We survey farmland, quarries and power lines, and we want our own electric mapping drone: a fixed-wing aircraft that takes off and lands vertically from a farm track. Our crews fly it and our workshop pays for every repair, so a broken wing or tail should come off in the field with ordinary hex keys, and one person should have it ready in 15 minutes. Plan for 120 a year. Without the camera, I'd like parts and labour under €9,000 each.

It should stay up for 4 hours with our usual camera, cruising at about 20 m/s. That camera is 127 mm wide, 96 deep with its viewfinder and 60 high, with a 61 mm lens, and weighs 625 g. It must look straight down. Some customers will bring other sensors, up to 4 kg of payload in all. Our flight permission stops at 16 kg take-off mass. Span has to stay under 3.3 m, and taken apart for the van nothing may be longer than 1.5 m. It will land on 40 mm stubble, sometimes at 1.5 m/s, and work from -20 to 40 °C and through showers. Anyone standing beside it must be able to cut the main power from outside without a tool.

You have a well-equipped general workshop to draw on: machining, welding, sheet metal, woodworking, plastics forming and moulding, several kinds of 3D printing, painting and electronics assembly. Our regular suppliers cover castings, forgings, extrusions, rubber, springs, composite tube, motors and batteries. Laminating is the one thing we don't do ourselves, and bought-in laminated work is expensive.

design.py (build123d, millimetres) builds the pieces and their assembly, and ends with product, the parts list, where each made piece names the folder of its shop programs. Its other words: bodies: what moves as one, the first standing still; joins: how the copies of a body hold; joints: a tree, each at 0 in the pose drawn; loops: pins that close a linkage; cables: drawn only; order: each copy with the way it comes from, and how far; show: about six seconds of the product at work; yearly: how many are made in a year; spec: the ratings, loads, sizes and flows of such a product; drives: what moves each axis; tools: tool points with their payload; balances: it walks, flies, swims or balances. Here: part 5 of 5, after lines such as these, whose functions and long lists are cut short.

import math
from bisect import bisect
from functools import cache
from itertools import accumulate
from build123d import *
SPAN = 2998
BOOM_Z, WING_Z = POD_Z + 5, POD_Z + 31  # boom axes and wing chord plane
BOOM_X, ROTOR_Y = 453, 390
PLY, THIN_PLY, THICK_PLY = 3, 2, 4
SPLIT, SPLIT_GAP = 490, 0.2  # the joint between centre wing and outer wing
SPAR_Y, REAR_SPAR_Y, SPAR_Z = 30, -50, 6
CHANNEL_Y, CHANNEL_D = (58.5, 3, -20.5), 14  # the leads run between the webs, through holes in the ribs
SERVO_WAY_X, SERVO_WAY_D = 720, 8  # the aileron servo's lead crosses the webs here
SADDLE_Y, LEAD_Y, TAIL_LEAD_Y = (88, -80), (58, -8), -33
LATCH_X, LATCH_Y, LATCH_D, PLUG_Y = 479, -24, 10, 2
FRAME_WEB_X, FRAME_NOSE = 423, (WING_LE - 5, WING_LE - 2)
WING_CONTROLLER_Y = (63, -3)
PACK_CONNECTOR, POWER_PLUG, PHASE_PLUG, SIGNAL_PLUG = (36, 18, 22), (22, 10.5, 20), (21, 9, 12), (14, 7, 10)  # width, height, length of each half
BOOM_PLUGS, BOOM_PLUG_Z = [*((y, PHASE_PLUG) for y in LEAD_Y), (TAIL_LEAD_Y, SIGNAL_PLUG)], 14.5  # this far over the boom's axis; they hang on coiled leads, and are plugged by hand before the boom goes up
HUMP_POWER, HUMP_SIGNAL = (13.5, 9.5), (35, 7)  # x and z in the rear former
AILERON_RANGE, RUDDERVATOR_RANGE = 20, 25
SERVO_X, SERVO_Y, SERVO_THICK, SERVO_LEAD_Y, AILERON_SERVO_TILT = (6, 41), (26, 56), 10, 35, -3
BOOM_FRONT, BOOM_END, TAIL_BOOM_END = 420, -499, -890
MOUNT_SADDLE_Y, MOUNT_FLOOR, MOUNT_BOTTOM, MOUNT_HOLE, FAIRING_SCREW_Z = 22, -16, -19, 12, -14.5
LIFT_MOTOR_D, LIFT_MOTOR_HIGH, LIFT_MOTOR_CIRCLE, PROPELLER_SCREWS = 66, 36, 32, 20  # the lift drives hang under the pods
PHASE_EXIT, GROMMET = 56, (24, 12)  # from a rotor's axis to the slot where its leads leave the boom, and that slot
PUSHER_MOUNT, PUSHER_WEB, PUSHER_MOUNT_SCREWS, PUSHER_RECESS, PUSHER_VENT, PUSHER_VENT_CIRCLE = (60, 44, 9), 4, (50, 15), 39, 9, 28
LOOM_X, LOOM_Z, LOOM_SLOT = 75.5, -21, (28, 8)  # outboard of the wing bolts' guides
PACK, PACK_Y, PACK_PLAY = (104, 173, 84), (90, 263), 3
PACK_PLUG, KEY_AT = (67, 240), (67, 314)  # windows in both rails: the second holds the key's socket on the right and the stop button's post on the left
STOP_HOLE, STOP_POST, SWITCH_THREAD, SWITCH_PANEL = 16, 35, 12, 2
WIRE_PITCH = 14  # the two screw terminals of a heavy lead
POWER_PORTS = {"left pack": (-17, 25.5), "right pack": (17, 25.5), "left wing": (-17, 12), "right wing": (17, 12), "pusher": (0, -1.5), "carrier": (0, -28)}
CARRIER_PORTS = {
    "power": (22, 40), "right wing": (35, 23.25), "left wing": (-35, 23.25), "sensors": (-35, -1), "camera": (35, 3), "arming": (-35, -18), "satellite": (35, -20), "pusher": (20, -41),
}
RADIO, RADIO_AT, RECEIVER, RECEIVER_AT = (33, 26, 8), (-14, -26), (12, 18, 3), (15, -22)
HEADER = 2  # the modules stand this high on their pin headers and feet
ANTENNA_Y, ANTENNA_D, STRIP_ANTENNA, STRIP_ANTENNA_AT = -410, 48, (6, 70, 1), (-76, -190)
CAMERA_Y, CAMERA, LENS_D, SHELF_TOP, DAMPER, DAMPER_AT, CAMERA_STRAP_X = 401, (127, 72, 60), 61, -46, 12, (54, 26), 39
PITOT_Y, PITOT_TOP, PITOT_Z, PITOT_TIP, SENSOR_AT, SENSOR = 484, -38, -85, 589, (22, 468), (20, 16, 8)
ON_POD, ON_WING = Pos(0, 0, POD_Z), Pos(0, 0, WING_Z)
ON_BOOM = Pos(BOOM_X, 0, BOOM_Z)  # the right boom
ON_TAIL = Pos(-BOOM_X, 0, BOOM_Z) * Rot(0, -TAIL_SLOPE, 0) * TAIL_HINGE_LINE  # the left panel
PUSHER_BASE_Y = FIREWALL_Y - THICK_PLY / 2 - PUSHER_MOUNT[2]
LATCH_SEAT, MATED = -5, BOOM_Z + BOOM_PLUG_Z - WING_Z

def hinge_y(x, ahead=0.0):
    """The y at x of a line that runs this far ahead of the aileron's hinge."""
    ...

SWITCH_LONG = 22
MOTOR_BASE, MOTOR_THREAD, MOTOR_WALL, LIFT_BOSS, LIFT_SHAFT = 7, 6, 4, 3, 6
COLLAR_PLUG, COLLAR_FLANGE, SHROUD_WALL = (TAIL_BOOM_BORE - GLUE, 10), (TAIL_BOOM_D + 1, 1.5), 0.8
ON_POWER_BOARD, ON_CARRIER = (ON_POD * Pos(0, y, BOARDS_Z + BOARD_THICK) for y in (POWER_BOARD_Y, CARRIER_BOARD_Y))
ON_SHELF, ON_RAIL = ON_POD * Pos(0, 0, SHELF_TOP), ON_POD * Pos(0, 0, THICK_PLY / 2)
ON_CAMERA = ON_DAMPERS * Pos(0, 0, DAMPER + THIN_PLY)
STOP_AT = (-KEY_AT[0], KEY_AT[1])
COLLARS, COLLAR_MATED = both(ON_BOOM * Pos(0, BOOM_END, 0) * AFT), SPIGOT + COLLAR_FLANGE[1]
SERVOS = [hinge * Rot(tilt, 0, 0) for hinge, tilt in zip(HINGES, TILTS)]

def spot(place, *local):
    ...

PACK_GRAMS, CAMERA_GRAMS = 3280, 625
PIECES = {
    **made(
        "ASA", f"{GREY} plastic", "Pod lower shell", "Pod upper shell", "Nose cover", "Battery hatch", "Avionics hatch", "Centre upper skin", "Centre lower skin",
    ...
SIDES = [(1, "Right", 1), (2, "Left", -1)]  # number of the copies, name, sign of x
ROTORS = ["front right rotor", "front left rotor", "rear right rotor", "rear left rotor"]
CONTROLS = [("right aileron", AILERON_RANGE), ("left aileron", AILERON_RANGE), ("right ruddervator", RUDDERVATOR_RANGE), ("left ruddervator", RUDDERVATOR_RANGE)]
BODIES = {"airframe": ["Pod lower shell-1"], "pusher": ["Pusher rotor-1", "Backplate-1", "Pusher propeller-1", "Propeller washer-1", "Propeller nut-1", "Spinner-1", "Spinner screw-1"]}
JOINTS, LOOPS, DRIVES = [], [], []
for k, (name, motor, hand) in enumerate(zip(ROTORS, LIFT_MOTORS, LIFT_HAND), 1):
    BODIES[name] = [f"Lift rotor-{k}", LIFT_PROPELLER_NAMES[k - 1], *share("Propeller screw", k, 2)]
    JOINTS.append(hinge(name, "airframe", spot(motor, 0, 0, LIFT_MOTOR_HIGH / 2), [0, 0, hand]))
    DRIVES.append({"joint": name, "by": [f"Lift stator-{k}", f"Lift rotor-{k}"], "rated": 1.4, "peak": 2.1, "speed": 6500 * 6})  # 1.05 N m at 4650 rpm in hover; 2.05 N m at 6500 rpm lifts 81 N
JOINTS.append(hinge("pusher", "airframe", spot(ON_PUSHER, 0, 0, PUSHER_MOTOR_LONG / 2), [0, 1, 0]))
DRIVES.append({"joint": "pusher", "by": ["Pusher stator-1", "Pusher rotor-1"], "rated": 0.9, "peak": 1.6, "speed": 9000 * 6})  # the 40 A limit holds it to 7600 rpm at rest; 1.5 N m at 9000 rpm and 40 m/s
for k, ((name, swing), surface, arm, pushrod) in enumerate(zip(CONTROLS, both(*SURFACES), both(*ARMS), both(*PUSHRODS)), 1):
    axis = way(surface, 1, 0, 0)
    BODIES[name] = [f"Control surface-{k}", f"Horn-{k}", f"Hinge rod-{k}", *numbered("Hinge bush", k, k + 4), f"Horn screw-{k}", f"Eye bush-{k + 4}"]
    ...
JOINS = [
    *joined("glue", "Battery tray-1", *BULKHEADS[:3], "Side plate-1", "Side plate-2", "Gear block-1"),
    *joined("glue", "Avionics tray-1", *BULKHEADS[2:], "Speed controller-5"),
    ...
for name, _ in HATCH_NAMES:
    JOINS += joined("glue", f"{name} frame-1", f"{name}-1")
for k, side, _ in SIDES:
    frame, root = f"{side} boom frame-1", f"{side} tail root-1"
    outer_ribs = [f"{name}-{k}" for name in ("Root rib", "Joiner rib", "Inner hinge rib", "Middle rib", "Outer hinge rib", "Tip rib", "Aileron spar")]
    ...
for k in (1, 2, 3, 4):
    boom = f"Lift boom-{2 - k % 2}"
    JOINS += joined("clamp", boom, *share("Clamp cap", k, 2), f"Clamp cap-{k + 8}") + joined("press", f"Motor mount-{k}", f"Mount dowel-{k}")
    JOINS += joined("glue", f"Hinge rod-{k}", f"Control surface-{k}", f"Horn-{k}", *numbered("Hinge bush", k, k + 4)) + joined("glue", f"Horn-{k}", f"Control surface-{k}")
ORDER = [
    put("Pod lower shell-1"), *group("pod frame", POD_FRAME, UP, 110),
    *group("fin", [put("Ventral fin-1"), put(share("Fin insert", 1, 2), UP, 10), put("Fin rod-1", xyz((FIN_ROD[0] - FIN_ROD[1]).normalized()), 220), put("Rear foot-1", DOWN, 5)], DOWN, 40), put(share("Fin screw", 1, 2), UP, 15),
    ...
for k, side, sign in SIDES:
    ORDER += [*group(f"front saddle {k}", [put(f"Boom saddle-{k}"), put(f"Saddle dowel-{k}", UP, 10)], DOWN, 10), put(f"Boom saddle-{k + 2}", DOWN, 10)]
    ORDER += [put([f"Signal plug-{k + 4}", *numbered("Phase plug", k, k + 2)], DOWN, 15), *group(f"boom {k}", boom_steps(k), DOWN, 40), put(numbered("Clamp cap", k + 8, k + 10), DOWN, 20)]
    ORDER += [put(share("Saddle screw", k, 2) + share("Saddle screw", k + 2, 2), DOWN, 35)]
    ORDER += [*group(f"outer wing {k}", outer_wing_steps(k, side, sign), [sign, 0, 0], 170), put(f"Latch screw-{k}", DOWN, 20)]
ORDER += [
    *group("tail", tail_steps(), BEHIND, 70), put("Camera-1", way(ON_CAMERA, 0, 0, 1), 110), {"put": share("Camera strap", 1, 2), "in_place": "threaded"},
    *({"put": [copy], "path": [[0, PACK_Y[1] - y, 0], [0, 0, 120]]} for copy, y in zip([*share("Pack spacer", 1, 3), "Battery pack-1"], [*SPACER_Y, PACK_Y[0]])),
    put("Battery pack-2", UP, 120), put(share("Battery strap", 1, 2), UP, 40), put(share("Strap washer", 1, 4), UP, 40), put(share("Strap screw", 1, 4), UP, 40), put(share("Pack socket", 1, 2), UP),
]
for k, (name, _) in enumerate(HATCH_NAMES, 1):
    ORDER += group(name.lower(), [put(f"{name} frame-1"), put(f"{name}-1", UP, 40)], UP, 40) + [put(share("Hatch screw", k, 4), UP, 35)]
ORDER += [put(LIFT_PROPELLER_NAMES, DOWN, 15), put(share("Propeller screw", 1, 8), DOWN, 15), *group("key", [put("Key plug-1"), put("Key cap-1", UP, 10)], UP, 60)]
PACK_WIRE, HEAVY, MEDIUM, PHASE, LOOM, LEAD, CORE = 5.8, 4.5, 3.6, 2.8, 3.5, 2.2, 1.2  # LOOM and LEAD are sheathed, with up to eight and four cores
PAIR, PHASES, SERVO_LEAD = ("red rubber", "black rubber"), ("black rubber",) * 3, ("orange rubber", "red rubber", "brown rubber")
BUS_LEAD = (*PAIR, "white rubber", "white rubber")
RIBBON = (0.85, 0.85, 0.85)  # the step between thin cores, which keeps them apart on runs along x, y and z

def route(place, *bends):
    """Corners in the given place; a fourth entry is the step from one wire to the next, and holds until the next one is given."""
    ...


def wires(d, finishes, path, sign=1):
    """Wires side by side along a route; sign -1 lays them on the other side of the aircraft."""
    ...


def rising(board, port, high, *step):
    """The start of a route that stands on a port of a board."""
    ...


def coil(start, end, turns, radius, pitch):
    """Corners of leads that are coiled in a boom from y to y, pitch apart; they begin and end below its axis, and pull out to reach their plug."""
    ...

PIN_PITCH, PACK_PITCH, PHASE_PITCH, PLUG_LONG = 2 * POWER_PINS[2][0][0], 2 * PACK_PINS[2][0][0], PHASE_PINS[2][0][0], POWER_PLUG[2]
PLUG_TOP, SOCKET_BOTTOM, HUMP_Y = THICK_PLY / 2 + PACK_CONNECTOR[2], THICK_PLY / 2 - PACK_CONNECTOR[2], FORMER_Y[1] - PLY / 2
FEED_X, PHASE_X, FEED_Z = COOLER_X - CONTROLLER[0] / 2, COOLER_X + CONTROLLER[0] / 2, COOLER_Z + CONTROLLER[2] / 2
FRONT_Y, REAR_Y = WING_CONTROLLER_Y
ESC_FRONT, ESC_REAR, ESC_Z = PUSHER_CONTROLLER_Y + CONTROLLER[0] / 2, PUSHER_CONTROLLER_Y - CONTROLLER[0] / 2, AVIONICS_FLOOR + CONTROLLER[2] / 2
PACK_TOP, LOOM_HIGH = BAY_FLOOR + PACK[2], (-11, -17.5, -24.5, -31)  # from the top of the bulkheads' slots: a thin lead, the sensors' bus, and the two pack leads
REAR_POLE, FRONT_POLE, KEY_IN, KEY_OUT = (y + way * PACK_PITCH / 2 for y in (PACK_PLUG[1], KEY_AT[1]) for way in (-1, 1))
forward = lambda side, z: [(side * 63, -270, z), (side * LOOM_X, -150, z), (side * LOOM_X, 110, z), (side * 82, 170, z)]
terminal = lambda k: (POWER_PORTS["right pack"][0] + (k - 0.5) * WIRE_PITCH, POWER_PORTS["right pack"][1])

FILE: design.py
CABLES = [
    *wires(MEDIUM, PAIR, rising(ON_POWER_BOARD, POWER_PORTS["pusher"], 16, (WIRE_PITCH, 0, 0)) + route(
        ON_POD, (-53, -246, 0, (0, -8, 0)), (-53, -250, -38, (0, -6, 0)), (0, -285, -38, (-6, -6, 0)), (0, -335, -23, (-8, 0, 0)), (0, ESC_FRONT, -23),
    )),
    *wires(PHASE, PHASES, route(ON_POD, (0, ESC_REAR, ESC_Z, (6, 0, 0)), (0, -465, ESC_Z), (0, -490, -PUSHER_VENT_CIRCLE / 2, (2.85, 0, 0)), (0, PUSHER_BASE_Y, -PUSHER_VENT_CIRCLE / 2))),
    *wires(LOOM, "grey rubber", rising(ON_POWER_BOARD, POWER_PORTS["carrier"], 26) + rising(ON_CARRIER, CARRIER_PORTS["power"], 26)[::-1]),
    *wires(LEAD, "white rubber", rising(ON_CARRIER, CARRIER_PORTS["pusher"], 20) + route(ON_POD, (11, -370, 3.6), (11, -370, ESC_Z), (11, ESC_FRONT, ESC_Z))),
    *wires(LEAD, "grey rubber", rising(ON_CARRIER, CARRIER_PORTS["satellite"], 26) + route(ON_POD, (0, -365, 9.6), (0, ANTENNA_Y + ANTENNA_D / 2, 9.6))),
    *wires(1.5, "black rubber", route(ON_CARRIER, (*RADIO_AT, HEADER + RADIO[2]), (*RADIO_AT, 27)) + route(ON_POD, (-60, -300, 10.6), (STRIP_ANTENNA_AT[0] + 2, -240, 10.6), (STRIP_ANTENNA_AT[0], -220, 10.6), (STRIP_ANTENNA_AT[0], -220, THICK_PLY / 2 + STRIP_ANTENNA[2]))),
    *wires(CORE, BUS_LEAD, rising(ON_CARRIER, CARRIER_PORTS["sensors"], 18, (0, 2, 0)) + route(
        ON_POD, (-52, -300, 1.6, (-0.85, 0.85, 0.85)), *forward(-1, LOOM_HIGH[1]), (-82, 338, LOOM_HIGH[1]), (-70, 353, -24), (-70, 425, -26), (-64, 447, -40), (-50, SENSOR_AT[1], -42, (0, 1.3, 0)),
        (-SENSOR_AT[0] - SENSOR[0] / 2, SENSOR_AT[1], -42),
    )),
    *wires(CORE, BUS_LEAD, route(ON_SHELF, (SENSOR[0] / 2 - SENSOR_AT[0], SENSOR_AT[1], 4, (0, 1.3, 0)), (SENSOR_AT[0] - SENSOR[0] / 2, SENSOR_AT[1], 4))),
    *wires(2.5, ("clear", "clear"), route(ON_POD, (0, PITOT_Y, PITOT_TOP, (1.6, 2.2, 0)), (0, PITOT_Y, -24), (*SENSOR_AT, -24), (*SENSOR_AT, SHELF_TOP + SENSOR[2]))),  # the hoses for total and static pressure
    *wires(LEAD, "white rubber", rising(ON_CARRIER, CARRIER_PORTS["camera"], 18) + route(
        ON_POD, (54, -296, 1.6), *forward(1, LOOM_HIGH[0]), (82, 338, LOOM_HIGH[0]), (71, 353, -21), (71, 368, -22), (78, CAMERA_Y, -15), (CAMERA[0] / 2, CAMERA_Y, -15),
    )),
    *wires(LEAD, "white rubber", rising(ON_CARRIER, CARRIER_PORTS["arming"], 18) + route(
        ON_POD, (-58, -315, 1.6), *forward(-1, LOOM_HIGH[0]), (-82, 290, LOOM_HIGH[0]), (*STOP_AT, LOOM_HIGH[0]), (*STOP_AT, STOP_POST - SWITCH_LONG),
    )),
    *wires(PACK_WIRE, PAIR, route(ON_POD, (28, PACK_PLUG[1], PACK_TOP, (0, PACK_PITCH, 0)), (28, PACK_PLUG[1], 43), (*PACK_PLUG, 43), (*PACK_PLUG, PLUG_TOP))),
    *wires(PACK_WIRE, PAIR, route(
        ON_POD, (PACK[0] / 2, 134, 11, (0, -12, 0)), (63.5, 157, 11, (8, 0, 0)), (63.5, 172, 11), (63.5, 203, 44, (8, 0, -3)), (*PACK_PLUG, 43, (0, -PACK_PITCH, -1)), (*PACK_PLUG, PLUG_TOP, (0, -PACK_PITCH, 0)),
    ), -1),
    *wires(PACK_WIRE, PAIR[0], route(ON_POD, *((KEY_AT[0], y, z) for y, z in ((FRONT_POLE, SOCKET_BOTTOM), (FRONT_POLE, -39), (KEY_IN, -39), (KEY_IN, SOCKET_BOTTOM))))),
]
for (_, side, sign), last_pole in zip(SIDES, (KEY_OUT, FRONT_POLE)):
    for k, (finish, pole, low, z) in enumerate(zip(PAIR[::-sign], (REAR_POLE, last_pole), (-40, -48), LOOM_HIGH[2:])):
        CABLES += wires(PACK_WIRE, finish, route(
            ON_POD, (PACK_PLUG[0], pole, SOCKET_BOTTOM), (PACK_PLUG[0], pole, low), (PACK_PLUG[0] + 2, 190, low), (LOOM_X, 120, z), (LOOM_X, -136 - 7 * k, z), (terminal(k)[0], -164 - 6 * k, 5),
        ) + rising(ON_POWER_BOARD, terminal(k), 22)[::-1], sign)
    CABLES += wires(HEAVY, PAIR, rising(ON_POWER_BOARD, POWER_PORTS["right wing"], 14, (WIRE_PITCH, 0, 0)) + route(
        ON_WING, (HUMP_POWER[0], -224, HUMP_POWER[1], (PIN_PITCH, 0, 0)), (HUMP_POWER[0], HUMP_Y - PLUG_LONG, HUMP_POWER[1]),
    ), sign)
    CABLES += wires(LOOM, "grey rubber", rising(ON_CARRIER, CARRIER_PORTS["right wing"], 28) + route(ON_WING, (HUMP_SIGNAL[0], -235, HUMP_SIGNAL[1]), (HUMP_SIGNAL[0], HUMP_Y - SIGNAL_PLUG[2], HUMP_SIGNAL[1])), sign)
    front_way, middle_way, rear_way = CHANNEL_Y
    feed = lambda up: [(HUMP_POWER[0], HUMP_Y + PLUG_LONG, HUMP_POWER[1] + up, (PIN_PITCH, 0, 0)), (HUMP_POWER[0], -140, HUMP_POWER[1] + up), (HUMP_POWER[0], -75, 17 + up, (4, 0, 0))]
    CABLES += wires(MEDIUM, PAIR, route(
        ON_WING, *feed(2), (HUMP_POWER[0], 38, 22), (22, front_way - 4, 7, (3, -4, 0)), (85, front_way - 4, 7, (0, -4, 0)), (130, front_way, 4), (260, front_way, 4), (318, FRONT_Y, FEED_Z, (0, -8, 0)), (FEED_X, FRONT_Y, FEED_Z),
    ), sign)
    CABLES += wires(MEDIUM, PAIR, route(
        ON_WING, *feed(-2), (HUMP_POWER[0], -40, 15), (HUMP_POWER[0] + 4, middle_way, 4, (4, -4, 0)), (260, middle_way, 4, (0, -4, 0)), (318, REAR_Y, FEED_Z, (0, -8, 0)), (FEED_X, REAR_Y, FEED_Z),
    ), sign)
    signal = lambda k, *more: [(HUMP_SIGNAL[0] + 3 * k - 4.5, y, z, RIBBON) for y, z in ((HUMP_Y + SIGNAL_PLUG[2], HUMP_SIGNAL[1]), (-140, HUMP_SIGNAL[1]), (-70, 14), (-40, 14), *more)]
    CABLES += wires(LEAD, "white rubber", route(
        ON_WING, *signal(0, (10, 21), (38, 21)), (42, front_way - 4, 12), (85, front_way - 4, 12), (130, front_way, 9), (260, front_way, 9), (318, FRONT_Y - 11, FEED_Z), (FEED_X, FRONT_Y - 11, FEED_Z),
    ), sign)
    CABLES += wires(CORE, SERVO_LEAD, route(ON_WING, *signal(1, (middle_way - 2, 10)), (260, middle_way - 2, 10), (FRAME_WEB_X, 1, 7), (432, 6, SPAR_Z), (462, 6, SPAR_Z), (472, PLUG_Y, SPAR_Z), (SPLIT - SIGNAL_PLUG[2], PLUG_Y, SPAR_Z)), sign)
    CABLES += wires(LEAD, "white rubber", route(ON_WING, *signal(2, (rear_way + 3, 8)), (260, rear_way + 3, 8), (318, REAR_Y - 11, FEED_Z), (FEED_X, REAR_Y - 11, FEED_Z)), sign)
    CABLES += wires(CORE, SERVO_LEAD, route(ON_WING, *signal(3, (rear_way - 2, 8)), (260, rear_way - 2, 8), (428, -20, 8), (BOOM_X, TAIL_LEAD_Y, 11), (BOOM_X, TAIL_LEAD_Y, MATED + SIGNAL_PLUG[2])), sign)
    CABLES += wires(CORE, SERVO_LEAD, route(
        ON_WING, (SPLIT + SIGNAL_PLUG[2], PLUG_Y, SPAR_Z, (0, 0, 1.3)), (SERVO_WAY_X, PLUG_Y, SPAR_Z), (SERVO_WAY_X, hinge_y(SERVO_WAY_X, SERVO_LEAD_Y), SPAR_Z),
    ) + route(SERVOS[0], (-40, SERVO_LEAD_Y, 0, (0, 0, 1.3)), (SERVO_X[0], SERVO_LEAD_Y, 0)), sign)
    collar_y = BOOM_END + COLLAR_MATED
    CABLES += wires(CORE, SERVO_LEAD, route(
        ON_BOOM, (0, TAIL_LEAD_Y, BOOM_PLUG_Z - SIGNAL_PLUG[2], RIBBON), (0, TAIL_LEAD_Y, -1), (0, -130, 0), (0, -280, 0), (0, -310, 6), (0, -350, 6), (0, -372, -7, (1.3, 0, 0)), *coil(-378, -434, 4, 7, 1.5),
        (0, -436, -5), (0, collar_y + COLLAR_PLUG[1] + 4, 0, (1.3, 0, 0)), (0, collar_y + COLLAR_PLUG[1], 0),
    ), sign)
    CABLES += wires(CORE, SERVO_LEAD, route(Pos(-BOOM_X, 0, BOOM_Z), (0, collar_y - COLLAR_PLUG[1], 0, (0, 0, 1.3))) + route(ON_TAIL, (-21.6, SERVO_LEAD_Y, 0, (0, 0, 1.3)), (SERVO_X[0], SERVO_LEAD_Y, 0)), -sign)
    for y, plug_y, fore in zip(WING_CONTROLLER_Y, LEAD_Y, (1, -1)):
        CABLES += wires(PHASE, PHASES, route(
            ON_WING, (PHASE_X, y, FEED_Z, (0, 3, 0)), (PHASE_X + 5, y, FEED_Z), (FRAME_WEB_X + 4, plug_y, 5), (FRAME_WEB_X + 16, plug_y, 15, (0, PHASE_PITCH, 0)), (BOOM_X, plug_y, 15), (BOOM_X, plug_y, MATED + PHASE_PLUG[2]),
        ), sign)
        CABLES += wires(PHASE, PHASES, route(
            ON_BOOM, (0, plug_y, BOOM_PLUG_Z - PHASE_PLUG[2], (0, PHASE_PITCH, 0)), (0, plug_y, -7, (-3 * fore, PHASE_PITCH, 0)), (0, fore * 133, -7, (-3.4 * fore, 0, 0)), *coil(fore * 138, fore * 282, 3, 8, 4.6),
            (0, fore * 287, -7, (-3.4 * fore, 0, 0)), (0, fore * (ROTOR_Y - PHASE_EXIT - 14), 2, (-3 * fore, 0, 0)),
            (0, fore * (ROTOR_Y - PHASE_EXIT + 10), MOUNT_BOTTOM - MOTOR_BASE / 2), (0, fore * (ROTOR_Y - LIFT_MOTOR_D / 2), MOUNT_BOTTOM - MOTOR_BASE / 2),
        ), sign)

servos = lambda *angles: {f"{name} servo": angle for (name, _), angle in zip(CONTROLS, angles)}
rotors = lambda turns: {name: 360 * turns for name in ROTORS}
SHOW = [
    {"move": servos(AILERON_RANGE, -AILERON_RANGE, RUDDERVATOR_RANGE, RUDDERVATOR_RANGE), "seconds": 0.5},
    {"move": servos(-AILERON_RANGE, AILERON_RANGE, -RUDDERVATOR_RANGE, -RUDDERVATOR_RANGE), "seconds": 0.7},
    {"move": servos(0, 0, 0, 0) | rotors(3), "seconds": 1.5, "steady": True},
    {"move": rotors(6) | {"pusher": 720}, "seconds": 1.3, "steady": True},
    {"move": servos(-12, 12, 15, -15) | {"pusher": 1800}, "seconds": 1, "steady": True},
    {"move": servos(0, 0, 0, 0) | {"pusher": 2880}, "seconds": 1, "steady": True},
]

# Loading: 16 kg at most, balanced between y = 25 and 45. Airframe, packs and camera take 15.0 kg, and wire and glue about 0.7 kg.
#   A heavier nose load needs lighter packs at the back of the bay, and more spacers to fill it up to the nose bulkhead; these are no part of this set.
product = {
    "name": "Twin-boom VTOL mapping drone",
    "yearly": 120,
    "pieces": PIECES,
    "bodies": BODIES,
    "joins": JOINS,
    "joints": JOINTS,
    "loops": LOOPS,
    "drives": DRIVES,
    "tools": [{"on": "Camera-1", "at": spot(ON_CAMERA, 0, 0, 0), "payload_kg": 4}],
    "balances": True,
    "cables": CABLES,
    "order": ORDER,
    "show": SHOW,
    "spec": {"size": [SPAN, None, None], "grams": 8500 + 2 * PACK_GRAMS + CAMERA_GRAMS, "volts": 44.4},
}
